We want a folding table tennis table for families who play indoors and have nowhere to leave a table standing. It comes out for the evening, two people set it up without tools, and then it goes behind a wardrobe. It sits at the cheap end of the market, so cost matters a lot. Plan on 5,000 a year.

It has to play like a proper table: regulation surface of 2,740 x 1,525 mm, 760 mm above the floor, with the top of the net 152.5 mm above the surface and the posts reaching 152.5 mm outside the side lines. Packed, the whole table should be no thicker than 120 mm, with no side longer than 1.7 m; the net set can go in a drawer. Nothing that two people have to carry may weigh over 40 kg, and we'd like the whole table to come to 60 kg at most. Players run into tables, so it must take 200 N against its side or 300 N against its end without a leg giving way. Sooner or later an 80 kg adult will sit on it: 800 N anywhere on the top shouldn't tip it, fold it or bend anything for good. The net has to go on and off with one hand, with no more than 100 N of hand force, and stay up with 50 N of pull in its cord.

We're an ordinary maker of furniture and leisure goods. We can do panel work and painting, cutting, forming, machining and joining of metal, and the usual coatings. Plastics, rubber, castings, textiles and standard hardware come from suppliers we already know.

# The design

**What the brief comes down to**

Three demands pull against each other: a full-size top, a 120 mm pack and 40 kg per lift. The loads are 800 N down, 200 N on the side and 300 N on the end. For the legs I take the worst sharing, with all 200 N on one leg.

**1. Two separate halves**

A hinged top on a wheeled carriage would save lifting, but a carriage that stands 1.5 m tall needs a wheelbase far wider than 120 mm. Two loose halves that meet under the net pack flat and can be carried one at a time.

**2. A 16 mm board**

Each half is a 1,370 x 1,525 x 16 mm MDF board, which weighs 25 kg at 750 kg/m³. Steel and fittings add about 10.4 kg, so a half weighs about 35.5 kg. A 19 mm board weighs 29.8 kg and takes the half just over 40. A 12 mm board would bring the whole table down to just under 60 kg, but it has only 42 % of the stiffness of 16 mm, so I keep to 16 mm and put the extra weight to the buyer.

**3. A shallow apron that hides the legs**

The board is screwed to a welded frame of 20 x 30 x 1 mm tube. A folded half is 16 + 30 + 8 mm of bumper = 54 mm, so two make 108 mm. A 40 mm rail would make 128 mm.

Two battens cross each half just outside the folded legs. With 800 N at its middle, a batten alone sees 800 x 1,487 / 4 = 297 Nm, or 388 MPa on 767 mm³. A 500 mm strip of board takes about a sixth of that by stiffness, which leaves about 320 MPa. The cross rails are therefore S355; S235 would yield. The side rails span only 855 mm between leg brackets and stay in S235: 800 x 855 / 4 = 171 Nm, or 223 MPa before the board helps.

**4. Legs that fold across the width**

Each half has two legs, each of two uprights on a straight floor tube that lies along the table's long side. The tube ends 180 mm from the half's end and net edges, so that a half standing alone takes 800 N on either without tipping. A U bent from one tube would leave the floor 300 mm short of the end edge, and the half would tip at a little over 400 N. Folded lengthwise, two 725 mm legs need 1,450 mm in a 1,370 mm half. Across the width there are 1,487 mm between the rails, and the folded legs end 6 mm apart.

The legs are 20 x 20 x 1.2 mm tube in S235. With 100 N sideways at the foot of each upright, the bending at the brace is 100 x 487 = 48.7 Nm, or 97 MPa. A 300 N push on the end presses the halves together and is shared by eight uprights, about 38 N each; 38 x 715 = 27 Nm at the foot is less.

**5. Keeping a leg open**

A locking pin beside the pivot is the simple answer. But 100 N at 725 mm is 72.5 Nm, and the rail leaves about 15 mm of radius, so the pin would carry 4.8 kN in thin cheeks. A brace from 238 mm down the upright to 258 mm inward has a lever of 173 mm and carries 420 N.

The brace is two 18 x 3 mm links with a knee. It locks 4° past straight, where a tang on the lower link meets the upper link's edge. Compression then presses the knee onto its stop with 420 x 6.2 / 48 = 54 N. As a plain pinned strip, 356 mm long, it would buckle at about 660 N. A 0.5 mm pip clicks into a hole to hold the knee; I estimate 40 N to free it, still to be tested. It must take more than 29 N, because 420 N of pull in a brace works to straighten the knee as hard as that.

**6. A brace that folds near its dead point**

The links are 168 and 188 mm long, and folded their end pivots are only 21 mm apart. Small errors in hole spacing move the knee a long way. One pressed channel, 1.5 mm thick, therefore holds both the leg's pivot and the brace's anchor, with both holes punched in one tool. It is welded to the side rail and screwed to the board beside the brace, where 420 N in the brace gives 290 N up or down.

**7. Pivots that stay free when tightened**

The M6 bolts clamp 8 mm steel sleeves, the leg's between the bracket's two cheeks and the upper link's against one of them, and leg and link turn on these. The lock nuts can be tight without pinching the tube. An acetal clip under the board holds each folded leg with an estimated 60 N, against about 15 N of leg weight.

**8. A net clamp for one hand**

A screw clamp needs many turns and a second hand. Here a lever pivots under each post's arm, and a spring pushes its handle down. The spring is compressed 15.1 mm at 7.1 N/mm, giving 107 N; at 45 mm against 29 mm, the jaw presses with about 165 N. The arm's lower edge stops the lever once the jaw has opened 3.3 mm and the spring has shortened by another 5.1 mm. There, fingers centred 70 mm from the pivot need (15.1 + 5.1) x 7.1 x 45 / 70 = 92 N. With twice the travel they would need about 115 N.

The padded tongue plate reaches 74 mm in over the table. The jaw presses 60 mm from its inner end, so the clamp resists 165 x 60 = 9.9 Nm, or about 60 N of cord pull. Tongue and jaw plates are 50 mm wide and lap each half by 25 mm. The side rails stop 36 mm short of the joint to let the jaw in.

**Making it at 5,000 a year**

- Boards: sawn, pilot-drilled 12 mm deep on a router (4 mm of wood remains), painted, edged with ABS strip.
- Rails: stock tube, sawn and drilled, MIG welded in a jig that pins the screw holes, powder coated. The 5.5 mm holes let the screws find their pilots after welding.
- Legs: stock tube, sawn, the uprights cross-drilled in a jig, MIG welded to the floor tube in a jig that pins the pivot holes, powder coated.
- Brackets, links, leg tabs, clamp arms and levers: progressive dies, each part in one sheet thickness. Links are black zinc; the rest are powder coated.
- Clamp plates: blanked. Pads: die-cut rubber. Sleeves: sawn tube, zinc plated.
- Corner caps (PP), leg clips (acetal) and post plugs (HDPE): injection moulded, with draft.
- Clamp springs: coiled from 2 mm wire.
- Bought: net and cord, tube plugs, bumpers, spacers, washers, bolts, nuts, rivets, rivet nuts and screws.

**Putting it together**

1. Weld brackets into the aprons, uprights to floor tubes, tabs to uprights, posts and tongue plates to arms, and jaw plates to levers. Coat them.
2. Band the boards and lay them face down. Plug the side rails, screw on aprons and clips, then fit caps and bumpers.
3. Plug the legs, rivet the knees tight, then rivet the braces to the legs with 0.4 mm of end play.
4. Fit sleeves, spacers and washers, and bolt the legs into the brackets. Tighten the anchor bolts with the leg open, and the pivot bolts with it folded in its clip.
5. Build the net clamps.

**Check against the brief**

- Surface and height: met, 2,740 x 1,525 mm at 760 mm; the edge bands add 1 mm all round.
- Net: met at the posts, 152.5 mm high and 1,830 mm over their outer faces. Missed in the middle: with 50 N in the cord, 0.7 N of net makes it sag 0.7 x 1,810 / (8 x 50) = 3 mm. Will the buyer take that?
- Pack: met, 108 mm thick against 120; longest side 1,533 mm over the caps, against 1,700.
- Carrying: met, about 35.5 kg a half, with 40 allowed. There are no wheels, so it is always a two-person lift.
- Whole mass: missed, about 72 kg against 60. Will the buyer take 72?
- No tools to set up: met; leg clips, knees, net clamps and thumb screws all work by hand.
- 200 N on the side, 300 N on the end: to be tested. Leg and brace have margin on paper; the screws' hold in the MDF needs proving.
- 800 N anywhere: it doesn't tip on paper; strength is to be tested. A half standing alone tips at 348 x 482 / 181 = 927 N on its end edge, and at 348 x 527 / 180 = 1,019 N on its net edge. The weakest place is the middle of the net edge, where the batten behind it takes 800 x 1,210 / 1,050 = 922 N. Spread over a seat 300 mm wide, and less the board's share, that is about 340 MPa in S355, a thin margin. If the batten takes a set in the test, it must get a thicker wall.
- Net by hand, 100 N: missed, because of the cord. The clamp takes about 92 N on paper, to be measured, but pulling the cord taut while its thumb screw is tightened takes a second hand. A jamming cleat must replace the thumb screw. One that holds a 1.5 mm cord at 50 N and fits the 24 mm of post below the net's sleeve has to be found and tried; the model doesn't have it yet.
- Cord pull of 50 N: about 60 N on paper, to be tested.
- Cost: not costed. Parts, tools and labour must be priced for 5,000 a year before release.

Other trade-offs: all eight knees must be pushed home by hand until they click. One left short of straight can fold under load, so each needs a spring that draws it home or a mark that shows when it isn't; the model has neither yet. Only the net clamps tie the halves together. With the battens 1,050 mm apart I estimate 1.9 mm of sag in a new half and 3.0 mm after creep, to be measured.

Before release the cleat and the knees' springs or marks must be built in, both edges loaded with 800 N, and the clamps tried with one hand and 50 N in the cord. The other tests above must be passed by then too, and the buyer must have answered on weight and net height.

design.py (build123d, millimetres) builds the pieces and their assembly, and ends with product, the parts list, where each made piece names the folder of its shop programs. Its other words: bodies: what moves as one, the first standing still; joins: how the copies of a body hold; joints: a tree, each at 0 in the pose drawn; stops: copies that meet at the end of a range; loops: pins that close a linkage; followers: pushed along until they touch; springs: their two ends; cables: drawn only; order: each copy with the way it comes from, and how far; show: about six seconds of the product at work; set: formed after fitting; limbs: a latch, tab or flap that bends as part of its piece; carries: the load of its use; yearly: how many are made in a year; spec: the ratings, loads, sizes and flows of such a product. Part 1 of 2:

FILE: design.py
"""Folding table tennis table: two like halves on folding legs with knee braces, and a clip-on net."""
from math import acos, atan2, cos, degrees, radians, sin, sqrt, tan

from build123d import *


# Top and apron
HALF_L, WIDTH, HEIGHT, BOARD_T, BAND_T = 1370, 1525, 760, 16, 1
UNDER, SIDE, END = HEIGHT - BOARD_T, WIDTH / 2 + BAND_T, HALF_L + BAND_T
RAIL_W, RAIL_H, TUBE_R = 20, 30, 2
RAIL_WALL, TUBE_WALL = 1, 1.2
PLUG_RIB, PLUG_GRIP = 1.2, 0.08  # the plugs' ribs are drawn as the tube has bent them
CLAMP_GAP = 36  # the side rails stop short of the net line, to let the clamp in
SIDE_RAIL_L, CROSS_RAIL_L = HALF_L - CLAMP_GAP, 2 * (SIDE - RAIL_W)
SIDE_RAIL_X = CLAMP_GAP + SIDE_RAIL_L / 2
BATTEN_SPAN = 1050  # two more cross rails, just outside the folded legs, keep the board flat
BUMPER_D, BUMPER_H = 16, 8  # a folded half lies on these, clear of its clips
SIDE_SCREWS, CROSS_SCREWS, SCREW_OFFSET = (190, 560), (300, 600), 3  # from a rail's middle, where it bends most and has no hole
SCREW_HOLE, ACCESS_HOLE, PILOT, PILOT_DEPTH = 4.5, 9, 2.7, 12  # for pan-head screws 3.9 x 13
APRON_HOLE = 5.5  # the welding jig pins rails and brackets by these holes, whose float takes up what the seams pull
CAP_L, CAP_T, CAP_R, CAP_H = 36, 2.5, 5, RAIL_H + BOARD_T - 0.5
CAP_RIVET, CAP_RIVET_HOLE = 28, 4.3  # for 4 mm blind rivets, with room for the coat
DRAFT, SHUT_OFF, ROOT_R = 0.5, 3, 0.8  # mouldings: walls, faces where the mould's halves meet, inside corners

# Legs of square tube
TUBE, LEG_SPAN, LEG_X, PIVOT_Y = 20, 920, HALF_L / 2, 728
FLOOR_L = HALF_L - 2 * 180  # the floor tubes end so near both edges that 800 N there doesn't tip a half
PIVOT_Z, LEG_TOP, FOLD = 725, 9.5, 90  # folded, opposite legs stay 6 apart
PIN_HOLE, SLEEVE_D, SLEEVE_HOLE, WASHER_T, END_PLAY = 6.4, 8, 8.3, 1.6, 0.4  # M6 bolts clamp steel sleeves, on which leg and brace turn
PIVOT_DEPTH, RAIL_FACE = UNDER - PIVOT_Z, PIVOT_Y - (SIDE - RAIL_W)
INSIDE = (LEG_SPAN - TUBE) / 2

LINK_W, LINK_T, LINK_END, LINK_R, LOWER_L, UPPER_L, BRACE_DROP, SPACER = 18, 3, 11, 5, 168, 188, 238, 10
LOWER_TAIL, UPPER_TAIL = 50, 40  # the links lap on both sides of the knee's rivet, so that they can't tilt apart
PAST_STRAIGHT, STOP_REACH, STOP_W, STOP_H, STOP_BEND_R, STOP_PLAY = 4, 48, 7, 12, 6, 0.1  # the knee stops past straight against the edge of a tang
PIP_REACH, PIP_D, PIP_H, PIP_HOLE = 44, 3, 0.5, 4.2  # there a pip clicks into a hole; about 40 N on the knee free it
RIVET_HOLE, TAIL_FREE, TAIL_SWING = 6.2, 6, 0.66  # for 6 mm semi-tubular rivets; beyond the rivet's head the tail springs aside with its pip
JOG, JOG_AT, JOG_ANGLE = 3, 40, 30  # folded, the upper link steps over the rivet in the leg
ANCHOR_DEPTH = 12
STOP_X, STOP_FACE = LOWER_L + STOP_REACH, LINK_W / 2 / cos(radians(PAST_STRAIGHT)) + STOP_REACH * tan(radians(PAST_STRAIGHT)) + STOP_PLAY
PIP = Vector(LOWER_L, 0) + Vector(PIP_REACH, 0).rotate(Axis.Z, PAST_STRAIGHT)
BRACE_L = sqrt(LOWER_L**2 + UPPER_L**2 + 2 * LOWER_L * UPPER_L * cos(radians(PAST_STRAIGHT)))
ANCHOR_UP = PIVOT_DEPTH - ANCHOR_DEPTH
PIVOT, FOOT, ANCHOR = Vector(0, 0), Vector(0, -BRACE_DROP), Vector(sqrt(BRACE_L**2 - (BRACE_DROP + ANCHOR_UP) ** 2), ANCHOR_UP)
UPPER_IN = SPACER + LINK_T  # the stack of links, from the upright's inner face
LEG_GRIP, KNEE_GRIP = TUBE + UPPER_IN + END_PLAY, 2 * LINK_T

# Leg bracket: one channel, welded to the side rail, holds both the leg's pivot and the brace's anchor
BRACKET_T, BRACKET_NOSE, BRACKET_LOW, BRACKET_EAR, BRACKET_TAIL, PIVOT_SPACER = 1.5, 13, 9, 9, 26, 20
INNER_CHEEK, OUTER_CHEEK = UPPER_IN + JOG + LINK_T + WASHER_T + END_PLAY / 2, -TUBE - WASHER_T - END_PLAY / 2
PIVOT_SLEEVE_L, ANCHOR_SLEEVE_L = INNER_CHEEK - OUTER_CHEEK, END_PLAY + LINK_T + WASHER_T
BRACKET_W = PIVOT_SLEEVE_L + 2 * BRACKET_T
BRACKET_PINS = [(0, PIVOT_DEPTH, PIN_HOLE), (ANCHOR.X, ANCHOR_DEPTH, PIN_HOLE)]
BRACKET_SCREWS = [(ANCHOR.X + x, y) for x in (-18, 18) for y in (-11, 11)]
WINDOW_X, WINDOW_L, WINDOW_W = 125, 190, 30  # it lightens the web, and the lower link's tail swings past in it

# Tab on the leg, behind which the folded brace lies
TAB_W, TAB_T, TAB_OUT, TAB_LAP, TAB_LIP, TAB_BEND_R, TAB_DROP = 16, 3.5, 48, 16, 13, 6, 105

# Clip whose two jaws hold the folded leg's upright with about 60 N
CLIP_AT, CLIP_L, CLIP_W, CLIP_T, CLIP_PITCH = 590, 56, 36, 3, 42
HOOK_W, HOOK_T, HOOK_BARB, HOOK_LAND, HOOK_PLAY, HOOK_SWING = 25, 2.5, 2, 1, 0.3, 6
LEAD_IN, LEAD_OUT, REST_T = 35, 50, 2  # the ramps, in degrees from the leg's way, and the rib that ends the fold
REST_H, HOOK_Y, BARB_Y = PIVOT_DEPTH - TUBE / 2, TUBE / 2 + HOOK_PLAY, TUBE / 2 - HOOK_BARB
HOOK_H = REST_H + TUBE - TUBE_R / 2
BARB_H = HOOK_H + (HOOK_Y - BARB_Y) / tan(radians(LEAD_OUT))
CLIP_H = BARB_H + HOOK_LAND + 1.5 * HOOK_BARB / tan(radians(LEAD_IN))
HOOK_ROOT = HOOK_Y + HOOK_H * tan(radians(SHUT_OFF))
CLIP_SCREWS = [(0, side * CLIP_PITCH / 2) for side in (-1, 1)]

# Net and its clamps; places are (outward, up) from the table's top edge
NET_L, NET_H = 1830, 152.5  # ITTF net: the posts end 152.5 outside the side lines
NET_T, MESH, STRAND, TAPE_H, HEM_H, HEM_W = 0.6, 12, 1.5, 14, 10, 18
POST_Y, POST_DOWN, POST_TOP, CORD_D, CORD_UP = NET_L / 2 - TUBE / 2, 12, 148.5, 1.5, 3
PLUG_T, PLUG_DEPTH, GROOVE_W, CHEEK_L, CHEEK_T, CHEEK_H = 2, 12, 2.5, 16, 2, 5  # the cord lies between two cheeks on the post's plug, at the net's height
NUT_HOLE, NUT_HEAD, NUT_PITCH = 5.2, 0.8, 0.5  # for the M3 rivet nut of the screw that clamps the cord
CLAMP_T, TONGUE_L, TONGUE_D, ARM_KNEE = 1.5, 70, 9, 100
HEEL_D = 44.5  # the arm's lower edge stops the squeezed lever at the knee; off the table, the lever closes on the heel and keeps its spring loaded
FULCRUM_OUT, FULCRUM_DOWN, FULCRUM_H, FULCRUM_HOLE, EAR_R, JAW_L = 15, 12, 24, 5.3, 9, 40
HANDLE_L, HANDLE_H, HANDLE_TIP, LEVER_TILT, LEVER_SWING, LEVER_PLAY = 100, 16, 6, 5, 6.45, 1
PLATE_W, PLATE_T, PLATE_R, PAD_T = 50, 2, 4, 1.5  # padded plates on tongue and jaw lap both halves
TONGUE_PLATE_L, TONGUE_IN, JAW_PLATE_L, JAW_IN = 72, 38, 20, 14  # their lengths, and their middles from the table's edge
SPRING_OUT, SPRING_D, SPRING_WIRE, SPRING_COILS, SPRING_FREE = 60, 14, 2, 13, 64
SEAT_D, SEAT_H = 4.5, 2  # embossed spring seats
ARM_L, ARM_TOP, LEVER_W = POST_Y - TUBE / 2 - SIDE, PAD_T + PLATE_T + TONGUE_D, TUBE + 2 * CLAMP_T + LEVER_PLAY
ARM_PINS, LEVER_PINS = [(FULCRUM_OUT, ARM_TOP + FULCRUM_DOWN, FULCRUM_HOLE)], [(0, FULCRUM_H, FULCRUM_HOLE)]
JAW_DOWN, SPRING_TOP = BOARD_T + PAD_T + PLATE_T, ARM_TOP - CLAMP_T
MESH_L, CORD_OUT, CORD_TOP = NET_L - 2 * (TUBE + HEM_W), TUBE / 2 + NUT_HEAD + CORD_D / 2, POST_TOP + PLUG_T + CORD_D / 2
WRAP_R, CORD_TAIL = 1.5 + CORD_D / 2, 50  # the cord is pulled taut round the screw by its tail
CORD_RUN = [((CORD_OUT, -WRAP_R, CORD_UP + CORD_TAIL), (0, 0, -1)), ((CORD_OUT, -WRAP_R, CORD_UP), (0, 0, -1)),
            ((CORD_OUT, 0, CORD_UP - WRAP_R), (0, 1, 0)), ((CORD_OUT, WRAP_R, CORD_UP), (0, 0, 1)), ((CORD_OUT, 0, POST_TOP), (0, 0, 1)),
            ((CHEEK_L / 2, 0, CORD_TOP), (-1, 0, 0)), ((-TUBE / 2 - HEM_W, 0, CORD_TOP), (-1, 0, 0))]


def jaw_edge(x):
    """Height of the lever's flanges where they lie flat under the jaw plate."""
    return FULCRUM_H + (FULCRUM_DOWN - JAW_DOWN) / cos(radians(LEVER_TILT)) + x * tan(radians(LEVER_TILT))


def lever_floor(out):
    """Height of the inside of the lever's web."""
    return -FULCRUM_DOWN - (FULCRUM_H - CLAMP_T) / cos(radians(LEVER_TILT)) - (out - FULCRUM_OUT) * tan(radians(LEVER_TILT))


def knee(foot, bend):
    """The knee's place for a place of the brace's foot; bend is -1 when locked, +1 when folded."""
    reach = ANCHOR - foot
    corner = acos((LOWER_L**2 + reach.length**2 - UPPER_L**2) / (2 * LOWER_L * reach.length))
    return foot + (reach.normalized() * LOWER_L).rotate(Axis.Z, bend * degrees(corner))


def slope(start, end):
    return degrees(atan2(end.Y - start.Y, end.X - start.X))


KNEE = knee(FOOT, -1)
FOOT_FOLDED = FOOT.rotate(Axis.Z, FOLD)
LOWER_SLOPE, UPPER_SLOPE = slope(FOOT, KNEE), slope(KNEE, ANCHOR)
UPPER_SWING = UPPER_SLOPE - slope(knee(FOOT_FOLDED, 1), ANCHOR)
KNEE_SWING = slope(FOOT_FOLDED, knee(FOOT_FOLDED, 1)) - LOWER_SLOPE + UPPER_SWING
SPRING_L = SPRING_TOP - lever_floor(SPRING_OUT - SPRING_D / 2)
LEVER_SEAT = (SPRING_OUT - FULCRUM_OUT) / cos(radians(LEVER_TILT)) + (FULCRUM_H - CLAMP_T) * tan(radians(LEVER_TILT))

# Outlines as (x, y, corner radius). Channels are seen from the side, with y from the web's outer face.
LEG_BRACKET_SIDE = [(ANCHOR.X + BRACKET_TAIL, 0, 0), (ANCHOR.X + BRACKET_TAIL, BRACKET_LOW, 3), (ANCHOR.X + BRACKET_EAR, ANCHOR_DEPTH + BRACKET_EAR, 8),
                    (ANCHOR.X - BRACKET_EAR, ANCHOR_DEPTH + BRACKET_EAR, 6), (ANCHOR.X - BRACKET_EAR, BRACKET_LOW, 3), (2 * BRACKET_NOSE, BRACKET_LOW, 10),
                    (BRACKET_NOSE, RAIL_H, 10), (RAIL_FACE, RAIL_H, 1), (RAIL_FACE, 0, 0)]  # the pivot's cheeks end short of the folding brace's tang
ARM_SIDE = [(ARM_L, 0, 0), (ARM_L, ARM_TOP + POST_DOWN, 1), (ARM_KNEE, HEEL_D, 10),
            (0, HEEL_D, 2), (0, TONGUE_D, 1), (-TONGUE_L, TONGUE_D, 3), (-TONGUE_L, 0, 0)]
LEVER_SIDE = [(HANDLE_L, 0, 0), (HANDLE_L, HANDLE_TIP, 2), (EAR_R + 5, HANDLE_H, 4), (EAR_R, FULCRUM_H + EAR_R, 7), (-EAR_R, FULCRUM_H + EAR_R, 7),
              (-EAR_R - 3, jaw_edge(-EAR_R - 3), 3), (-JAW_L, jaw_edge(-JAW_L), 3), (-JAW_L, 0, 0)]
CORNER_HOLES = [(CAP_RIVET, RAIL_W / 2), (RAIL_W / 2, CAP_RIVET)]
# Plates, links and the tab are seen from above.
TONGUE_PLATE, JAW_PLATE = ([(x * length / 2, y * PLATE_W / 2, PLATE_R) for x, y in [(1, -1), (1, 1), (-1, 1), (-1, -1)]]
                           for length in (TONGUE_PLATE_L, JAW_PLATE_L))
LEG_TAB = [(TAB_W / 2, -TAB_LAP, 2), (TAB_W / 2, TAB_OUT, 3), (-TAB_W / 2, TAB_OUT, 3), (-TAB_W / 2, -TAB_LAP, 2)]


def upper_link(length):
    """From the knee toward the anchor, with ends that are nearly half round."""
    return [(x, y * LINK_W / 2, LINK_W / 2 - 1) for x, y in [(length + LINK_W / 2, -1), (length + LINK_W / 2, 1), (-UPPER_TAIL, 1), (-UPPER_TAIL, -1)]]


def lower_link(tip, tip_r):
    """From the leg past the knee; the stop's tang runs beside the tail, as far as tip."""
    edge, end, relief, back = LINK_W / 2, LOWER_L + LOWER_TAIL, STOP_X - STOP_BEND_R - 2 * LINK_T, STOP_FACE + STOP_W
    return [(end, -edge, LINK_R), (end, edge, LINK_R), (relief, edge, LINK_T / 2), (relief, STOP_FACE, LINK_T / 2), (tip, STOP_FACE, tip_r),
            (tip, back, tip_r), (relief - STOP_W, back, LINK_R), (LOWER_L, edge, LINK_W), (-LINK_END, edge, LINK_R), (-LINK_END, -edge, LINK_R)]


# Places in a half: the net line is x = 0, the floor z = 0
SIDES = (-1, 1)
BASE, HANGING = (Align.CENTER, Align.CENTER, Align.MIN), (Align.CENTER, Align.CENTER, Align.MAX)
RAIL_Z = UNDER - RAIL_H / 2
SIDE_RAILS = [Location((SIDE_RAIL_X, s * (SIDE - RAIL_W / 2), RAIL_Z), (0, 0, 90 + 90 * s)) for s in SIDES]
BATTENS = [Location((LEG_X + s * BATTEN_SPAN / 2, 0, RAIL_Z), (0, 0, 90 * s)) for s in SIDES]
END_RAIL = Location((END - RAIL_W / 2, 0, RAIL_Z), (0, 0, 90))
CROSS_RAILS = [END_RAIL, *BATTENS]
BUMPERS = [batten * Pos(s * CROSS_SCREWS[-1], SCREW_OFFSET, -RAIL_H / 2) for batten in BATTENS for s in SIDES]
CORNERS = [Location((END, s * SIDE, UNDER - RAIL_H), (0, 0, 135 + 45 * s)) for s in SIDES]
LEG_PIVOTS = [Location((LEG_X, s * PIVOT_Y, PIVOT_Z), (0, 0, 90 + 90 * s)) for s in SIDES]
SIDE_CAP_HOLES = [s * (END - CAP_RIVET - SIDE_RAIL_X) for s in SIDES]
CROSS_CAP_HOLES = [s * (SIDE - CAP_RIVET) for s in SIDES]
# Places at a leg: x along its pivot axis, y inward
BRACKETS = [Location((s * (INSIDE - (INNER_CHEEK + OUTER_CHEEK) / 2), 0, PIVOT_DEPTH), (180, 0, -90)) for s in SIDES]
CLIP = Location((-LEG_SPAN / 2, CLIP_AT, PIVOT_DEPTH), (180, 0, 90))


def rail_holes(screws):
    return [(s * x, SCREW_OFFSET) for s in SIDES for x in screws]


def board_screws():
    """Where their heads bear: in the rails, the leg brackets and the clips."""
    rows = (SIDE_RAILS, SIDE_SCREWS), ([END_RAIL], CROSS_SCREWS), (BATTENS, CROSS_SCREWS[:1])  # a batten's outer holes take the bumpers
    rails = [rail * Location((x, y, RAIL_H / 2 - RAIL_WALL), (180, 0, 0)) for rails, screws in rows for rail in rails for x, y in rail_holes(screws)]
    brackets = [leg * bracket * Pos(x, y, BRACKET_T) for leg in LEG_PIVOTS for s, bracket in zip(SIDES, BRACKETS)
                for x, y in BRACKET_SCREWS if s * y < 0]  # one bracket serves both uprights; it is screwed on the brace's side
    clips = [leg * CLIP * Pos(x, y, CLIP_T) for leg in LEG_PIVOTS for x, y in CLIP_SCREWS]
    return rails + brackets + clips


def pilot_holes():
    return [(screw.position.X, screw.position.Y) for screw in board_screws()]


def rounded(corners):
    with BuildSketch() as outline:
        Polygon(*[corner[:2] for corner in corners], align=None)
        for x, y, radius in corners:
            if radius:
                fillet(outline.vertices().sort_by_distance((x, y, 0))[0], radius)
    return outline.sketch


def tube_section(width, height, wall):
    with BuildSketch() as section:
        RectangleRounded(width, height, TUBE_R)
        RectangleRounded(width - 2 * wall, height - 2 * wall, TUBE_R - wall, mode=Mode.SUBTRACT)
    return section.sketch


def channel(side, width, t, pins):
    """A U of sheet along x, bent at a radius of one thickness, with holes (x, z, d) through both flanges."""
    depth = max(y for _, y, _ in side)
    with BuildPart() as part:
        with BuildSketch(Plane.XZ):
            add(rounded(side))
            for x, z, d in pins:
                with Locations((x, z)):
                    Circle(d / 2, mode=Mode.SUBTRACT)
        extrude(amount=width / 2, both=True)
        with BuildSketch(Plane.YZ), Locations((0, depth)):
            RectangleRounded(width, 2 * depth, 2 * t)
            RectangleRounded(width - 2 * t, 2 * (depth - t), t, mode=Mode.SUBTRACT)
        extrude(amount=HALF_L, both=True, mode=Mode.INTERSECT)
    return part.part


def upturn(back, height, t, r):
    """Section of a flange bent up at the inside radius r, with its outer face at back."""
    root = back - r - 1.5 * t
    return rounded([(root, 0, 0), (back, 0, r + t), (back, height, 0), (back - t, height, 0), (back - t, t, r), (root, t, 0)])


def embossed(part, x, y, t, d, height):
    """The sheet with a cone pressed up from below."""
    with BuildPart() as sheet:
        add(part)
        for z, mode in ((t, Mode.ADD), (0, Mode.SUBTRACT)):
            with Locations((x, y, z)):
                Cone(d / 2 + height, d / 2, height, align=BASE, mode=mode)
    return sheet.part


def plate(outline, t):
    with BuildPart() as blank:
        with BuildSketch():
            add(rounded(outline))
        extrude(amount=t)
    return blank.part


def sleeve(bore, outside, length):
    with BuildPart() as ring:
        Cylinder(outside / 2, length, align=BASE)
        Hole(bore / 2)
    return ring.part


def make_top_board():  # one panel; its white lines are printed
    with BuildPart() as board:
        Box(HALF_L, WIDTH, BOARD_T, align=(Align.MIN, Align.CENTER, Align.MIN))
        with Locations(*pilot_holes()):
            Cylinder(PILOT / 2, PILOT_DEPTH, align=BASE, mode=Mode.SUBTRACT)
    return board.part


def band(length):
    with BuildPart() as strip:
        Box(length, BAND_T, BOARD_T, align=BASE)
    return strip.part


def make_side_band():
    return band(HALF_L)


def make_end_band():
    return band(WIDTH)


def rail(length, screws, cap_holes):
    """The same from either end. Each board screw goes in through a larger hole in the lower wall."""
    with BuildPart() as tube:
        with BuildSketch(Plane.YZ):
            add(tube_section(RAIL_W, RAIL_H, RAIL_WALL))
        extrude(amount=length / 2, both=True)
        with BuildSketch(), Locations(*rail_holes(screws)):
            Circle(APRON_HOLE / 2)
        extrude(amount=RAIL_H, mode=Mode.SUBTRACT)
        with BuildSketch():
            with Locations(*rail_holes(screws)):
                Circle(ACCESS_HOLE / 2)
            with Locations(*[(x, 0) for x in cap_holes]):
                Circle(CAP_RIVET_HOLE / 2)
        extrude(amount=-RAIL_H, mode=Mode.SUBTRACT)
    return tube.part


def make_side_rail():
    return rail(SIDE_RAIL_L, SIDE_SCREWS, SIDE_CAP_HOLES)


def make_cross_rail():
    return rail(CROSS_RAIL_L, CROSS_SCREWS, CROSS_CAP_HOLES)


def corner_block(wall, radius, reach):
    """A drafted block round the apron's corner, wall outside it and reach along its sides."""
    with BuildPart() as block:
        for z in (-wall, CAP_H):
            near, far = -wall - z * tan(radians(DRAFT)), reach + z * tan(radians(SHUT_OFF))
            with BuildSketch(Plane.XY.offset(z)):
                add(rounded([(near, near, radius), (far, near, 0), (far, far, reach / 3), (near, far, 0)]))
        loft()
    return block.part


def make_corner_cap():
    with BuildPart() as room:
        add(corner_block(0, BAND_T, 2 * CAP_L))
        fillet(room.edges().group_by(Axis.Z)[0], ROOT_R)
    with BuildPart() as cap:
        add(corner_block(CAP_T, CAP_R, CAP_L))
        add(room.part, mode=Mode.SUBTRACT)
        with Locations(*CORNER_HOLES):
            Hole(SCREW_HOLE / 2)
    return cap.part


def make_leg_bracket():
    with BuildPart() as bracket:
        add(channel(LEG_BRACKET_SIDE, BRACKET_W, BRACKET_T, BRACKET_PINS))
        with BuildSketch(), Locations((WINDOW_X, 0)):
            SlotOverall(WINDOW_L, WINDOW_W)
        extrude(amount=BRACKET_T, mode=Mode.SUBTRACT)
        with Locations(*BRACKET_SCREWS):
            Hole(APRON_HOLE / 2)
    return bracket.part


def make_pivot_sleeve():
    return sleeve(PIN_HOLE, SLEEVE_D, PIVOT_SLEEVE_L)


def make_anchor_sleeve():
    return sleeve(PIN_HOLE, SLEEVE_D, ANCHOR_SLEEVE_L)

def make_upright():  # it stands on the floor tube
    with BuildPart() as upright:
        with BuildSketch(Plane.XY.offset(TUBE - PIVOT_Z)):
            add(tube_section(TUBE, TUBE, TUBE_WALL))
        extrude(amount=LEG_TOP + PIVOT_Z - TUBE)
        with BuildSketch(Plane.YZ):
            Circle(SLEEVE_HOLE / 2)
            with Locations(FOOT):
                Circle(PIN_HOLE / 2)
        extrude(amount=TUBE, both=True, mode=Mode.SUBTRACT)
    return upright.part


def make_floor_tube():
    with BuildPart() as tube:
        with BuildSketch(Plane.YZ):
            add(tube_section(TUBE, TUBE, TUBE_WALL))
        extrude(amount=FLOOR_L / 2, both=True)
    return tube.part


def make_leg_tab():
    with BuildPart() as tab:
        add(plate([(x, y - TAB_BEND_R - TAB_T, 0) if y == TAB_OUT else (x, y, r) for x, y, r in LEG_TAB], TAB_T))
        with BuildSketch(Plane.YZ):
            add(upturn(TAB_OUT, TAB_LIP, TAB_T, TAB_BEND_R))
        extrude(amount=TAB_W / 2, both=True)
        fillet(tab.edges().filter_by(Axis.Y).group_by(Axis.Z)[-1], LEG_TAB[1][2])
    return tab.part

def make_left_lower_link():
    with BuildPart() as link:
        add(embossed(plate(lower_link(STOP_X - STOP_BEND_R - LINK_T, 0), LINK_T), PIP.X, PIP.Y, LINK_T, PIP_D, PIP_H))
        with BuildSketch(Plane.XZ.offset(-STOP_FACE)):
            add(upturn(STOP_X, STOP_H, LINK_T, STOP_BEND_R))
        extrude(amount=-STOP_W)
        fillet(link.edges().filter_by(Axis.X).group_by(Axis.Z)[-1], LINK_T / 2)
        with Locations((0, 0), (LOWER_L, 0)):
            Hole(RIVET_HOLE / 2)
    return link.part


def make_right_lower_link():
    with BuildPart() as link:
        mirror(make_left_lower_link(), Plane.XZ)
    return link.part


def make_upper_link():
    t, start, end = LINK_T, UPPER_L - JOG_AT, UPPER_L + LINK_W
    stop, skew = start + JOG / tan(radians(JOG_ANGLE)), t * tan(radians(JOG_ANGLE / 2))
    with BuildPart() as link:
        with BuildSketch(Plane.XZ):
            add(rounded([(-UPPER_TAIL, 0, 0), (start, 0, 2 * t), (stop, JOG, t), (end, JOG, 0),
                         (end, JOG + t, 0), (stop - skew, JOG + t, 2 * t), (start - skew, t, t), (-UPPER_TAIL, t, 0)]))
        extrude(amount=LINK_W, both=True)
        add(plate(upper_link(UPPER_L), JOG + t), mode=Mode.INTERSECT)
        for x, d in ((0, RIVET_HOLE), (PIP_REACH, PIP_HOLE), (UPPER_L, SLEEVE_HOLE)):
            with Locations((x, 0)):
                Hole(d / 2)
    return link.part


def clip_windows():
    """The openings under the barbs, through which the mould forms them."""
    with BuildPart() as windows:
        with BuildSketch(Plane.YZ):
            Polygon((BARB_Y - BARB_H * tan(radians(SHUT_OFF)), 0), (HOOK_ROOT, 0), (HOOK_Y, HOOK_H), (BARB_Y, BARB_H), align=None)
            mirror(about=Plane.YZ)
        extrude(amount=HOOK_W, both=True)
        with BuildSketch(Plane.XZ), Locations((0, BARB_H / 2)):
            Trapezoid(HOOK_W + 2 * BARB_H * tan(radians(SHUT_OFF)), BARB_H, 90 - SHUT_OFF)
        extrude(amount=CLIP_L, both=True, mode=Mode.INTERSECT)
    return windows.part


def make_leg_clip():
    with BuildPart() as clip:
        with BuildSketch(Plane.YZ):
            Polygon((HOOK_ROOT, 0), (HOOK_ROOT + HOOK_T, 0), (HOOK_Y + HOOK_T, HOOK_H), (HOOK_Y + HOOK_T - HOOK_PLAY, CLIP_H),
                    (BARB_Y + 1.5 * HOOK_BARB, CLIP_H), (BARB_Y, BARB_H + HOOK_LAND), (BARB_Y, BARB_H), (HOOK_Y, HOOK_H), align=None)
            mirror(about=Plane.YZ)
            with Locations((0, REST_H / 2)):
                Trapezoid(REST_T, REST_H, 90 - DRAFT)
        extrude(amount=HOOK_W, both=True)
        with BuildSketch(Plane.XZ), Locations((0, CLIP_H / 2)):
            Trapezoid(HOOK_W, CLIP_H, 90 - DRAFT)
        extrude(amount=CLIP_L, both=True, mode=Mode.INTERSECT)
        with BuildSketch():
            RectangleRounded(CLIP_W, CLIP_L, 5)
        extrude(amount=CLIP_T)
        floor = clip.faces().filter_by(Plane.XY).group_by(Axis.Z)[1][0]
        fillet([edge for root in floor.inner_wires() for edge in root.edges()], ROOT_R)
        add(clip_windows(), mode=Mode.SUBTRACT)
        with Locations(*CLIP_SCREWS):
            Hole(SCREW_HOLE / 2)
    return clip.part


def make_clamp_arm():
    return embossed(channel(ARM_SIDE, TUBE, CLAMP_T, ARM_PINS), SPRING_OUT, 0, CLAMP_T, SEAT_D, SEAT_H)


def make_clamp_lever():
    return embossed(channel(LEVER_SIDE, LEVER_W, CLAMP_T, LEVER_PINS), LEVER_SEAT, 0, CLAMP_T, SEAT_D, SEAT_H)


def make_net_post():
    with BuildPart() as post:
        with BuildSketch(Plane.XY.offset(-POST_DOWN)):
            add(tube_section(TUBE, TUBE, TUBE_WALL))
        extrude(amount=POST_DOWN + POST_TOP)
        with BuildSketch(Plane.YZ), Locations((0, CORD_UP)):
            Circle(NUT_HOLE / 2)
        extrude(amount=TUBE, mode=Mode.SUBTRACT)
    return post.part


def make_post_plug():
    bore = TUBE - 2 * TUBE_WALL
    spigot = bore - PLUG_RIB / 2
    with BuildPart() as plug:
        with BuildSketch():
            RectangleRounded(TUBE, TUBE, TUBE_R)
        extrude(amount=PLUG_T)
        fillet(plug.faces().sort_by(Axis.Z)[-1].edges(), PLUG_T / 2)
        with BuildSketch(Plane.XY.offset(PLUG_T)), GridLocations(0, GROOVE_W + CHEEK_T, 1, 2):
            SlotOverall(CHEEK_L, CHEEK_T)
        extrude(amount=CHEEK_H, taper=SHUT_OFF)
        for length, width in ((bore + PLUG_GRIP, PLUG_RIB), (PLUG_RIB, bore + PLUG_GRIP)):  # ribs grip the tube
            Box(length, width, PLUG_DEPTH * 2 / 3, align=HANGING)
        for inset, taper, mode in ((0, DRAFT, Mode.ADD), (PLUG_RIB, -DRAFT, Mode.SUBTRACT)):
            with BuildSketch(-Plane.XY):
                RectangleRounded(spigot - 2 * inset, spigot - 2 * inset, TUBE_R - inset)
            extrude(amount=PLUG_DEPTH, taper=taper, mode=mode)
    return plug.part


def make_tongue_plate():
    return plate(TONGUE_PLATE, PLATE_T)


def make_jaw_plate():
    return plate(JAW_PLATE, PLATE_T)


def make_tongue_pad():
    return plate(TONGUE_PLATE, PAD_T)


def make_jaw_pad():
    return plate(JAW_PLATE, PAD_T)


def make_clamp_spring():
    return sleeve(SPRING_D - 2 * SPRING_WIRE, SPRING_D, SPRING_L)


# Bought parts
def make_net_mesh():
    top = NET_H - TAPE_H
    columns, rows = int(MESH_L // MESH), int((top - ARM_TOP - HEM_H + STRAND) // MESH)
    edge = Pos(0, (top + ARM_TOP) / 2) * Rectangle(MESH_L, top - ARM_TOP).wire()
    cell = Pos(0, top - rows * MESH / 2) * Rectangle(MESH - STRAND, MESH - STRAND).wire()
    netting = Face(edge, [cell.moved(place) for place in GridLocations(MESH, MESH, columns, rows)])
    with BuildPart() as mesh:
        extrude(Plane.YZ.offset(-NET_T / 2) * netting, NET_T, clean=False)
    return mesh.part


def make_net_tape():
    with BuildPart() as tape, Locations((0, 0, NET_H - TAPE_H)):
        Box(CORD_D + 2 * NET_T, MESH_L, TAPE_H, align=BASE)
    return tape.part


def make_net_sleeve():
    with BuildPart() as pocket:
        with BuildSketch(Plane.XY.offset(ARM_TOP)):
            RectangleRounded(TUBE + 2 * NET_T, TUBE + 2 * NET_T, TUBE_R + NET_T)
            Rectangle(POST_Y - MESH_L / 2, 2 * NET_T, align=(Align.MAX, Align.CENTER))
            RectangleRounded(TUBE, TUBE, TUBE_R, mode=Mode.SUBTRACT)
        extrude(amount=NET_H - ARM_TOP)
        with Locations((0, 0, POST_TOP)):  # the plug and the cord stand clear of it
            Box(TUBE + 2 * NET_T, 2 * TUBE, TUBE, align=BASE, mode=Mode.SUBTRACT)
    return pocket.part


def plug(width, height, wall, head, depth, skin, ribs):
    """Ribbed plug; the tube ends on z = 0 and runs down from it."""
    bore_w, bore_h = width - 2 * wall, height - 2 * wall
    with BuildPart() as part:
        with BuildSketch():
            RectangleRounded(width, height, TUBE_R)
        extrude(amount=head)
        fillet(part.faces().sort_by(Axis.Z)[-1].edges(), 0.4 * head)
        with BuildSketch(*[Plane.XY.offset(-depth * (k + 1) / (ribs + 0.6)) for k in range(ribs)]):
            RectangleRounded(bore_w + PLUG_GRIP, bore_h + PLUG_GRIP, TUBE_R - wall)
        extrude(amount=0.9)
        for inset, mode in ((PLUG_RIB, Mode.ADD), (PLUG_RIB + skin, Mode.SUBTRACT)):
            Box(bore_w - 2 * inset, bore_h - 2 * inset, depth, align=HANGING, mode=mode)
    return part.part


def make_rail_plug():
    return plug(RAIL_H, RAIL_W, RAIL_WALL, 4, 13, 1.6, 4)


def make_leg_plug():  # a short one, which ends above the pivot
    return plug(TUBE, TUBE, TUBE_WALL, 1.5, 5, 1.2, 2)


def turned(*profile):
    with BuildPart() as part:
        with BuildSketch(Plane.XZ):
            Polygon(*profile, align=None)
        revolve(axis=Axis.Z)
    return part.part


def make_screw():  # pan head, 3.9 x 13
    return turned((0, -13), (0.4, -13), (1.95, -9.9), (1.95, 0), (3.7, 0), (3.7, 1.9), (2.4, 3.2), (0, 3.2))


def make_blind_rivet(grip):  # 4 x 8 as set, in one with the stump of its mandrel
    return turned((0, -grip - 5.6), (1.8, -grip - 5.6), (2.9, -grip - 1.6), (2.9, -grip), (2, -grip), (2, 0), (4.2, 0), (4.2, 0.6), (1.2, 1.7), (0, 1.7))


def make_rivet_nut():  # M3, without the collar that folds up behind the wall
    return turned((1.5, -8.2), (2.45, -8.2), (2.45, 0), (4, 0), (4, NUT_HEAD), (1.85, NUT_HEAD), (1.85, -4.5), (1.5, -4.5))


def make_cord_screw():  # thumb screw M3 x 10, without its knurl
    return turned((0, -10), (1.5, -10), (1.5, 0), (6, 0), (6, 2.5), (0, 2.5))


def make_bumper():  # pushed into a hole of the rail's lower wall
    stem, barb = ACCESS_HOLE / 2, ACCESS_HOLE / 2 + 0.8
    return turned((0, -BUMPER_H), (BUMPER_D / 2 - 2, -BUMPER_H), (BUMPER_D / 2, 0), (stem, 0), (stem, RAIL_WALL), (barb, RAIL_WALL), (3, 6), (0, 6))


def make_anchor_bolt():  # ISO 7380 M6 x 16
    return turned((0, -16), (3, -16), (3, 0), (5.25, 0), (5.25, 0.5), (4.75, 1.3), (2.1, 3.3), (0, 3.3))


def make_pivot_bolt():  # ISO 4017 M6 x 55
    with BuildPart() as bolt:
        with BuildSketch():
            RegularPolygon(5, 6, major_radius=False)
        extrude(amount=4)
        Cylinder(3, 55, align=HANGING)
    return bolt.part


def make_lock_nut():  # ISO 7040 M6
    with BuildPart() as nut:
        with BuildSketch():
            RegularPolygon(5, 6, major_radius=False)
        extrude(amount=5.2)
        Cylinder(4.5, 7, align=BASE)
        Hole(3)
    return nut.part


def make_nylon_washer():  # M8
    return sleeve(8.4, 16, WASHER_T)


def make_pivot_spacer():
    return sleeve(8.4, 13, PIVOT_SPACER)


def make_brace_spacer():
    return sleeve(PIN_HOLE, 12, SPACER)


def make_rivet(d, grip):
    """A semi-tubular rivet as set: the oval head bears on z = 0, and the hollow tail is rolled over at -grip."""
    rim, crown, bore, roll = 0.9 * d, 0.3 * d, 0.35 * d, 0.75 * d
    with BuildPart() as part:
        with BuildSketch(Plane.XZ):
            with BuildLine():
                TangentArc((0, crown), (rim, crown / 4), tangent=(1, 0))
                Polyline((rim, crown / 4), (rim, 0), (d / 2, 0), (d / 2, -grip), (roll, -grip))
                ThreePointArc((roll, -grip), ((roll + bore) / 2, -grip - (roll - bore) / 2), (bore, -grip))
                Polyline((bore, -grip), (0, crown - grip), (0, crown))
            make_face()
        revolve(axis=Axis.Z)
    return part.part


# Places in the table
HALVES = [Rot(0, 0, 180), Rot(0, 0, 0)]
LEGS = [half * leg for half in HALVES for leg in LEG_PIVOTS]
CLAMPS = [Location((0, s * SIDE, HEIGHT), (0, 0, 90 * s)) for s in SIDES]
FULCRUM = Pos(FULCRUM_OUT, 0, -FULCRUM_DOWN)
POST = Pos(POST_Y - SIDE, 0, 0)
CORD_NUT = Location((TUBE / 2, 0, CORD_UP), (0, 90, 0))


def beside(point, inset, turn=0, sides=SIDES):
    """A place beside each upright: at a point of the brace's plane, inset from the upright's inner face, z pointing on inward."""
    return [leg * Plane((s * (INSIDE - inset), point.X, point.Y), (0, cos(radians(turn)), sin(radians(turn))), (-s, 0, 0)).location
            for leg in LEGS for s in sides]


def outward(point, inset):
    """The same, with z pointing outward."""
    return [place * Rot(180, 0, 0) for place in beside(point, inset)]


def in_halves(places):
    return [half * place for half in HALVES for place in places]


def copies(piece, places):
    return [piece.moved(place) for place in places]


if __name__ == "__main__":
    assembly = Compound(children=[
        *copies(make_top_board(), in_halves([Pos(0, 0, UNDER)])),  # Top board
        *copies(make_side_band(), in_halves([Pos(HALF_L / 2, s * (SIDE - BAND_T / 2), UNDER) for s in SIDES])),  # Side band
        *copies(make_end_band(), in_halves([Location((END - BAND_T / 2, 0, UNDER), (0, 0, 90))])),  # End band
        *copies(make_side_rail(), in_halves(SIDE_RAILS)),  # Side rail
        *copies(make_cross_rail(), in_halves(CROSS_RAILS)),  # Cross rail
        *copies(make_rail_plug(), in_halves([Plane((CLAMP_GAP, r.position.Y, RAIL_Z), (0, 0, 1), (-1, 0, 0)).location for r in SIDE_RAILS])),  # Rail plug
        *copies(make_corner_cap(), in_halves(CORNERS)),  # Corner cap
        *copies(make_blind_rivet(CAP_T + RAIL_WALL), in_halves([c * Location((x, y, -CAP_T), (180, 0, 0)) for c in CORNERS for x, y in CORNER_HOLES])),  # Cap rivet
        *copies(make_screw(), in_halves(board_screws())),  # Board screw
        *copies(make_bumper(), in_halves(BUMPERS)),  # Bumper
        *copies(make_leg_bracket(), [leg * bracket for leg in LEGS for bracket in BRACKETS]),  # Leg bracket
        *copies(make_upright(), [leg * Pos(s * LEG_SPAN / 2, 0, 0) for leg in LEGS for s in SIDES]),  # Upright
        *copies(make_floor_tube(), [leg * Pos(0, 0, TUBE / 2 - PIVOT_Z) for leg in LEGS]),  # Floor tube
        *copies(make_leg_tab(), [leg * Plane((-INSIDE, -TUBE / 2 - TAB_T, -TAB_DROP), (0, 0, 1), (0, 1, 0)).location for leg in LEGS]),  # Leg tab
        *copies(make_leg_clip(), [leg * CLIP for leg in LEGS]),  # Leg clip
        *copies(make_leg_plug(), [leg * Pos(s * LEG_SPAN / 2, 0, LEG_TOP) for leg in LEGS for s in SIDES]),  # Leg plug
        *copies(make_leg_plug(), [leg * Location((s * FLOOR_L / 2, 0, TUBE / 2 - PIVOT_Z), (0, 90 * s, 0)) for leg in LEGS for s in SIDES]),  # Floor plug
        *copies(make_pivot_sleeve(), beside(PIVOT, OUTER_CHEEK)),  # Pivot sleeve
        *copies(make_nylon_washer(), outward(PIVOT, -TUBE)),  # Pivot washer
        *copies(make_pivot_spacer(), beside(PIVOT, 0)),  # Pivot spacer
        *copies(make_pivot_bolt(), beside(PIVOT, INNER_CHEEK + BRACKET_T)),  # Pivot bolt
        *copies(make_lock_nut(), outward(PIVOT, OUTER_CHEEK - BRACKET_T)),  # Pivot nut
        *copies(make_brace_spacer(), beside(FOOT, 0)),  # Brace spacer
        *copies(make_left_lower_link(), beside(FOOT, SPACER, LOWER_SLOPE, [-1])),  # Left lower link
        *copies(make_right_lower_link(), beside(FOOT, SPACER, LOWER_SLOPE, [1])),  # Right lower link
        *copies(make_upper_link(), beside(KNEE, UPPER_IN, UPPER_SLOPE)),  # Upper link
        *copies(make_rivet(6, LEG_GRIP), outward(FOOT, -TUBE)),  # Leg rivet
        *copies(make_rivet(6, KNEE_GRIP), outward(KNEE, SPACER)),  # Knee rivet
        *copies(make_anchor_sleeve(), outward(ANCHOR, INNER_CHEEK)),  # Anchor sleeve
        *copies(make_nylon_washer(), outward(ANCHOR, INNER_CHEEK)),  # Brace washer
        *copies(make_anchor_bolt(), outward(ANCHOR, INNER_CHEEK - ANCHOR_SLEEVE_L)),  # Anchor bolt
        *copies(make_lock_nut(), beside(ANCHOR, INNER_CHEEK + BRACKET_T)),  # Anchor nut
        *copies(make_clamp_arm(), [c * Location((0, 0, ARM_TOP), (180, 0, 0)) for c in CLAMPS]),  # Clamp arm
        *copies(make_net_post(), [c * POST for c in CLAMPS]),  # Net post
        *copies(make_post_plug(), [c * POST * Pos(0, 0, POST_TOP) for c in CLAMPS]),  # Post plug
        *copies(make_rivet_nut(), [c * POST * CORD_NUT for c in CLAMPS]),  # Rivet nut
        *copies(make_cord_screw(), [c * POST * CORD_NUT * Pos(0, 0, NUT_HEAD + CORD_D) for c in CLAMPS]),  # Cord screw
        *copies(make_clamp_lever(), [c * FULCRUM * Rot(0, LEVER_TILT, 0) * Pos(0, 0, -FULCRUM_H) for c in CLAMPS]),  # Clamp lever
        *copies(make_rivet(5, LEVER_W + LEVER_PLAY), [c * FULCRUM * Location((0, -LEVER_W / 2, 0), (90, 0, 0)) for c in CLAMPS]),  # Lever rivet

        *copies(make_clamp_spring(), [c * Pos(SPRING_OUT, 0, SPRING_TOP - SPRING_L) for c in CLAMPS]),  # Clamp spring
        *copies(make_tongue_plate(), [c * Pos(-TONGUE_IN, 0, PAD_T) for c in CLAMPS]),  # Tongue plate
        *copies(make_tongue_pad(), [c * Pos(-TONGUE_IN, 0, 0) for c in CLAMPS]),  # Tongue pad
        *copies(make_jaw_plate(), [c * Pos(-JAW_IN, 0, -JAW_DOWN) for c in CLAMPS]),  # Jaw plate
        *copies(make_jaw_pad(), [c * Pos(-JAW_IN, 0, PLATE_T - JAW_DOWN) for c in CLAMPS]),  # Jaw pad
        *copies(make_net_sleeve(), [c * POST for c in CLAMPS]),  # Net sleeve
        Pos(0, 0, HEIGHT) * make_net_mesh(),  # Net mesh-1
        Pos(0, 0, HEIGHT) * make_net_tape(),  # Net tape-1
    ])


def named(piece, *numbers):
    return [f"{piece}-{n}" for n in numbers]


def way(place, x, y, z):
    """A direction of a place, in the table's frame."""
    return list((place * Pos(x, y, z)).position - place.position)


def point(place, x=0, y=0, z=0):
    return list((place * Pos(x, y, z)).position)


def hinge(name, on, moves, at, axis, **more):
    return {"name": name, "type": "hinge", "on": on, "moves": moves, "at": at, "axis": axis, **more}


def slide(body, on, at, axis, travel, **more):
    return {"name": body, "type": "slide", "on": on, "moves": body, "at": at, "axis": axis, "range": [0, travel], **more}


def every(joint, places, value):
    return {f"{joint} {n + 1}": value for n in range(len(places))}

def tails(value, *legs):
    return {f"{side} tail {n}": value for n in legs or range(1, len(LEGS) + 1) for side in ("left", "right")}


def put(names, come, travel):
    return {"put": names, "from": come, "travel": travel}


def put_round(name, place, travel):
    """From below, and then along x of the place."""
    return {"put": [name], "path": [way(place, travel, 0, 0), [0, 0, -60]]}


def share(piece, h, count):
    """The copies in half h."""
    return named(piece, *range(h * count + 1, (h + 1) * count + 1))


UP, DOWN = [0, 0, 1], [0, 0, -1]
POST_OFF = TONGUE_IN + TONGUE_PLATE_L / 2
CORD_FREE = every("cord screw", CLAMPS, 360)
NET_OFF = {**CORD_FREE, "net": NET_H, **every("clamp", CLAMPS, LEVER_SWING), **every("post", CLAMPS, POST_OFF)}
bodies, joins, loops, stops, limbs, followers, springs, order = {}, [], [], [], [], [], [], []
joints = [slide("net", "half 1", [0, 0, HEIGHT], UP, NET_H, loose=True, after=CORD_FREE),  # it hangs on both posts, not on a half
          slide("half 2", "half 1", [0, 0, HEIGHT], [1, 0, 0], 100, loose=True, after=NET_OFF)]  # each half stands by itself

for h, half in enumerate(HALVES):
    top, board, end_band = f"half {h + 1}", f"Top board-{h + 1}", f"End band-{h + 1}"
    rails, bands, plugs, caps, clips = (share(piece, h, 2) for piece in ("Side rail", "Side band", "Rail plug", "Corner cap", "Leg clip"))
    brackets, rivets, bumpers = (share(piece, h, 4) for piece in ("Leg bracket", "Cap rivet", "Bumper"))
    cross, screws = share("Cross rail", h, len(CROSS_RAILS)), share("Board screw", h, len(board_screws()))
    bodies[top] = [board, *bands, end_band, *rails, *cross, *plugs, *brackets, *screws, *caps, *rivets, *bumpers, *clips]
    joins += [[a, b, "weld"] for a in rails for b in cross] + [[b, rails[k // 2], "weld"] for k, b in enumerate(brackets)]  # MIG
    joins += [[b, board, "glue"] for b in bands + [end_band]] + [[p, r, "press"] for p, r in zip(plugs, rails)]
    joins += [[b, cross[1 + k // 2], "snap"] for k, b in enumerate(bumpers)]
    steps = [{"put": [board]}, put(bands[:1], way(half, 0, -1, 0), 20), put(bands[1:], way(half, 0, 1, 0), 20), put([end_band], way(half, 1, 0, 0), 20),
             {"group": f"apron {h + 1}", "steps": [{"put": rails[:1]}, put(cross, DOWN, 50), put(rails[1:], way(half, 0, 1, 0), 30),
                                                   put(brackets, DOWN, 50), put(plugs, way(half, -1, 0, 0), 20)]},
             *[put(names, DOWN, 60) for names in ([f"@apron {h + 1}"], clips, screws, caps, rivets, bumpers)]]
    for n in (2 * h + 1, 2 * h + 2):
        leg, axis = LEGS[n - 1], way(LEGS[n - 1], 1, 0, 0)
        pair = (2 * n - 1, 2 * n)
        lowers, uppers = [f"{hand} lower link-{n}" for hand in ("Left", "Right")], named("Upper link", *pair)
        bodies[top] += [f"{piece}-{b}" for b in pair for piece in ("Pivot sleeve", "Pivot washer", "Pivot spacer", "Pivot bolt", "Pivot nut",
                                                                  "Anchor sleeve", "Brace washer", "Anchor bolt", "Anchor nut")]
        uprights, floor_tube = named("Upright", *pair), f"Floor tube-{n}"  # the first upright has the tab, and goes into the clip
        bodies[f"leg {n}"] = [floor_tube, *uprights, f"Leg tab-{n}", *named("Leg plug", *pair), *named("Floor plug", *pair),
                              *named("Leg rivet", *pair), *named("Brace spacer", *pair)]
        bodies[f"upper links {n}"] = uppers  # the two braces of a leg are separate, and are broken one with each hand
        bodies[f"lower links {n}"] = [*lowers, *named("Knee rivet", *pair)]
        joins += [[u, floor_tube, "weld"] for u in uprights] + [[f"Leg tab-{n}", uprights[0], "weld"]]
        joins += [[p, u, "press"] for p, u in zip(named("Leg plug", *pair), uprights)] + [[p, floor_tube, "press"] for p in named("Floor plug", *pair)]
        for s, side, lower in zip(SIDES, ("left", "right"), lowers):
            # The upright cams the clip's jaws apart, going in and coming out
            jaw, tail, link = f"{side} jaw {n}", f"{side} tail {n}", beside(FOOT, SPACER, LOWER_SLOPE, [s])[n - 1]
            limbs += [{"name": jaw, "of": f"Leg clip-{n}", "at": point(leg * CLIP, 0, s * (HOOK_ROOT + HOOK_T / 2), CLIP_T + 1),
                       "axis": way(leg * CLIP, -s, 0, 0), "range": [0, HOOK_SWING],
                       "box": [[-HOOK_W, (s - 1) * CLIP_L / 4 + s * REST_T, CLIP_T + 1], [HOOK_W, (s + 1) * CLIP_L / 4 + s * REST_T, 2 * CLIP_H]]},
                      {"name": tail, "of": lower, "at": point(link, LOWER_L, 0, LINK_T / 2), "axis": way(link, 0, 1, 0),
                       "range": [0, TAIL_SWING], "box": [[LOWER_L + TAIL_FREE, -2 * LINK_W, -LINK_T], [2 * LOWER_L, 2 * LINK_W, 2 * STOP_H]]}]
            followers.append({"joint": jaw, "between": [jaw, uprights[0]], "toward": -1})
        joints += [hinge(f"leg {n}", top, f"leg {n}", point(leg), axis),
                   hinge(f"brace {n}", top, f"upper links {n}", point(leg, 0, ANCHOR.X, ANCHOR.Y), axis),
                   hinge(f"knee {n}", f"upper links {n}", f"lower links {n}", point(leg, 0, KNEE.X, KNEE.Y), axis,
                         range=[0, KNEE_SWING], after=tails(TAIL_SWING, n), holds_by=[lowers[0], uppers[0]])]  # folded, the clip holds the leg
        loops.append({"between": [f"lower links {n}", f"leg {n}"], "at": point(leg, 0, FOOT.X, FOOT.Y), "axis": axis})
        stops += [{"joint": f"knee {n}", "at": 0, "between": [f"left tail {n}", uppers[0]]},
                  {"joint": f"knee {n}", "at": KNEE_SWING, "between": [uprights[0], f"Leg clip-{n}"]}]
        leg_steps, bolts = [{"put": [floor_tube]}, put(uprights, UP, 30), put([f"Leg tab-{n}"], way(leg, 0, -1, 0), 30), put(named("Leg plug", *pair), UP, 20),
                            *[put([f"Floor plug-{b}"], way(leg, s, 0, 0), 20) for b, s in zip(pair, SIDES)]], []
        for b, s, lower, upper in zip(pair, SIDES, lowers, uppers):
            within, without = way(leg, -s, 0, 0), way(leg, s, 0, 0)
            leg_steps += [put([f"Brace spacer-{b}"], within, 20),
                          {"group": f"riveted brace {b}", "steps": [{"put": [lower]}, put([upper], within, 20), put([f"Knee rivet-{b}"], without, 20)]},
                          put([f"@riveted brace {b}"], within, 20), put([f"Leg rivet-{b}"], without, 40),
                          *[put([f"{piece}-{b}"], within, 50) for piece in ("Pivot sleeve", "Pivot spacer", "Anchor sleeve", "Brace washer")],
                          put([f"Pivot washer-{b}"], without, 20)]
            bolts += [put_round(f"Pivot bolt-{b}", leg, -60 * s), put_round(f"Pivot nut-{b}", leg, 15 * s),
                      put_round(f"Anchor bolt-{b}", leg, 20 * s), put([f"Anchor nut-{b}"], within, 20)]
        steps += [{"group": f"braced leg {n}", "steps": leg_steps}, put([f"@braced leg {n}"], DOWN, 60), *bolts]
    order += [{"group": top, "steps": steps}, put([f"@{top}"], way(half, 1, 0, 0), 100)]

for n, clamp in enumerate(CLAMPS, 1):
    arm, lever, post, tongue, jaw = (f"{piece}-{n}" for piece in ("Clamp arm", "Clamp lever", "Net post", "Tongue plate", "Jaw plate"))
    bodies[f"post {n}"] = [arm, post, tongue, *[f"{piece}-{n}" for piece in ("Post plug", "Rivet nut", "Tongue pad", "Lever rivet", "Clamp spring")]]
    bodies[f"lever {n}"], bodies[f"cord screw {n}"] = [lever, jaw, f"Jaw pad-{n}"], [f"Cord screw-{n}"]
    joins += [[post, arm, "weld"], [tongue, arm, "weld"], [jaw, lever, "weld"], [f"Post plug-{n}", post, "press"], [f"Rivet nut-{n}", post, "crimp"],
              [f"Tongue pad-{n}", tongue, "glue"], [f"Jaw pad-{n}", jaw, "glue"]]
    joints += [slide(f"post {n}", "half 1", point(clamp), way(clamp, 1, 0, 0), POST_OFF, comes_out=True,
                     after={**CORD_FREE, "net": NET_H, f"clamp {n}": LEVER_SWING}, holds_by=[f"Jaw pad-{n}", "Top board-1"]),  # it grips both halves
               {"name": f"cord screw {n}", "type": "screw", "on": f"post {n}", "moves": f"cord screw {n}", "at": point(clamp * POST * CORD_NUT),
                "axis": way(clamp, 1, 0, 0), "pitch": NUT_PITCH, "range": [0, 7 * 360], "comes_out": True},  # at 0 it bears on the cord
               hinge(f"clamp {n}", f"post {n}", f"lever {n}", point(clamp * FULCRUM), way(clamp, 0, -1, 0), range=[0, LEVER_SWING])]
    stops.append({"joint": f"clamp {n}", "at": LEVER_SWING, "between": [lever, arm]})
    springs.append({"copy": f"Clamp spring-{n}", "from": [f"lever {n}", point(clamp, SPRING_OUT, 0, SPRING_TOP - SPRING_L)],
                    "to": [f"post {n}", point(clamp, SPRING_OUT, 0, SPRING_TOP)]})
    order += [{"group": f"net clamp {n}", "steps": [
        {"put": [arm]}, put([post], way(clamp, 1, 0, 0), 20), put([tongue], DOWN, 20), put([f"Post plug-{n}"], UP, 20),
        *[put([f"{piece}-{n}"], way(clamp, 1, 0, 0), 20) for piece in ("Rivet nut", "Cord screw")],
        put([f"Tongue pad-{n}"], DOWN, 20), put([f"Clamp spring-{n}"], DOWN, 50),
        {"group": f"padded lever {n}", "steps": [{"put": [lever]}, put([jaw], UP, 30), put([f"Jaw pad-{n}"], UP, 30)]},
        put([f"@padded lever {n}"], DOWN, 40), put([f"Lever rivet-{n}"], way(clamp, 0, -1, 0), 30)]}, put([f"@net clamp {n}"], way(clamp, 1, 0, 0), 80)]
bodies["net"] = ["Net mesh-1", "Net tape-1", "Net sleeve-1", "Net sleeve-2"]
order.append(put(bodies["net"], UP, NET_H))

BLACK, NET = "black paint", "table tennis net 1830 x 140, knitted nylon, with top tape, cord and sleeves"
RIVET = {"material": "zinc steel", "finish": "zinc steel", "set": True}
PLUG = {"material": "polyethylene", "finish": "black plastic"}
product = {
    "name": "Folding table tennis table",
    "yearly": 5000,
    "pieces": {
        "Top board": {"folder": "top_board", "material": "MDF", "finish": "#4a7ed8 paint"},
        "Side band": {"folder": "side_band", "material": "ABS", "finish": "black plastic"},
        "End band": {"folder": "end_band", "material": "ABS", "finish": "black plastic"},
        "Side rail": {"folder": "side_rail", "material": "mild steel S235", "finish": BLACK},
        "Cross rail": {"folder": "cross_rail", "material": "structural steel S355", "finish": BLACK},
        "Corner cap": {"folder": "corner_cap", "material": "PP", "finish": "black plastic"},
        "Leg bracket": {"folder": "leg_bracket", "material": "mild steel S235", "finish": BLACK},
        "Upright": {"folder": "upright", "material": "mild steel S235", "finish": BLACK},
        "Floor tube": {"folder": "floor_tube", "material": "mild steel S235", "finish": BLACK},
        "Leg tab": {"folder": "leg_tab", "material": "mild steel S235", "finish": BLACK},
        "Leg clip": {"folder": "leg_clip", "material": "acetal (POM)", "finish": "black plastic"},
        "Left lower link": {"folder": "left_lower_link", "material": "structural steel S355", "finish": "blackened steel"},
        "Right lower link": {"folder": "right_lower_link", "material": "structural steel S355", "finish": "blackened steel"},
        "Upper link": {"folder": "upper_link", "material": "mild steel S235", "finish": "blackened steel"},
        "Pivot sleeve": {"folder": "pivot_sleeve", "material": "mild steel S235", "finish": "zinc steel"},
        "Anchor sleeve": {"folder": "anchor_sleeve", "material": "mild steel S235", "finish": "zinc steel"},
        "Clamp arm": {"folder": "clamp_arm", "material": "mild steel S235", "finish": BLACK},
        "Clamp lever": {"folder": "clamp_lever", "material": "mild steel S235", "finish": BLACK},
        "Net post": {"folder": "net_post", "material": "mild steel S235", "finish": BLACK},
        "Post plug": {"folder": "post_plug", "material": "HDPE", "finish": "black plastic"},
        "Tongue plate": {"folder": "tongue_plate", "material": "mild steel S235", "finish": BLACK},
        "Jaw plate": {"folder": "jaw_plate", "material": "mild steel S235", "finish": BLACK},
        "Clamp spring": {"folder": "clamp_spring", "material": "spring steel", "finish": "blackened steel"},
        "Tongue pad": {"folder": "tongue_pad", "material": "rubber", "finish": "black rubber"},
        "Jaw pad": {"folder": "jaw_pad", "material": "rubber", "finish": "black rubber"},
        "Net mesh": {"bought": NET, "material": "fabric", "finish": "#3a4150 fabric", "grams": 50},
        "Net sleeve": {"bought": NET, "material": "fabric", "finish": "black fabric", "grams": 6},
        "Net tape": {"bought": NET, "material": "fabric", "finish": "white fabric", "grams": 20},
        "Rail plug": {"bought": "tube end plug or cap, plug for tube 30 x 20 x 1-2", **PLUG, "grams": 3.7},
        **{name: {"bought": "short ribbed insert for tube 20 x 20 x 1.2, 5 deep", **PLUG, "grams": 1} for name in ("Leg plug", "Floor plug")},
        "Board screw": {"bought": "TAPPING 3.9x13"},
        "Bumper": {"bought": "push-in rubber bumper 16 x 8, for a 9 mm hole in 1 mm sheet", "material": "rubber", "finish": "black rubber", "grams": 2},
        "Cap rivet": {"bought": "blind rivet 4 x 8, dome, aluminium, grip 3 to 5", "material": "aluminium AlMg3.5", "finish": "aluminium",
                      "grams": 0.7, "set": True},
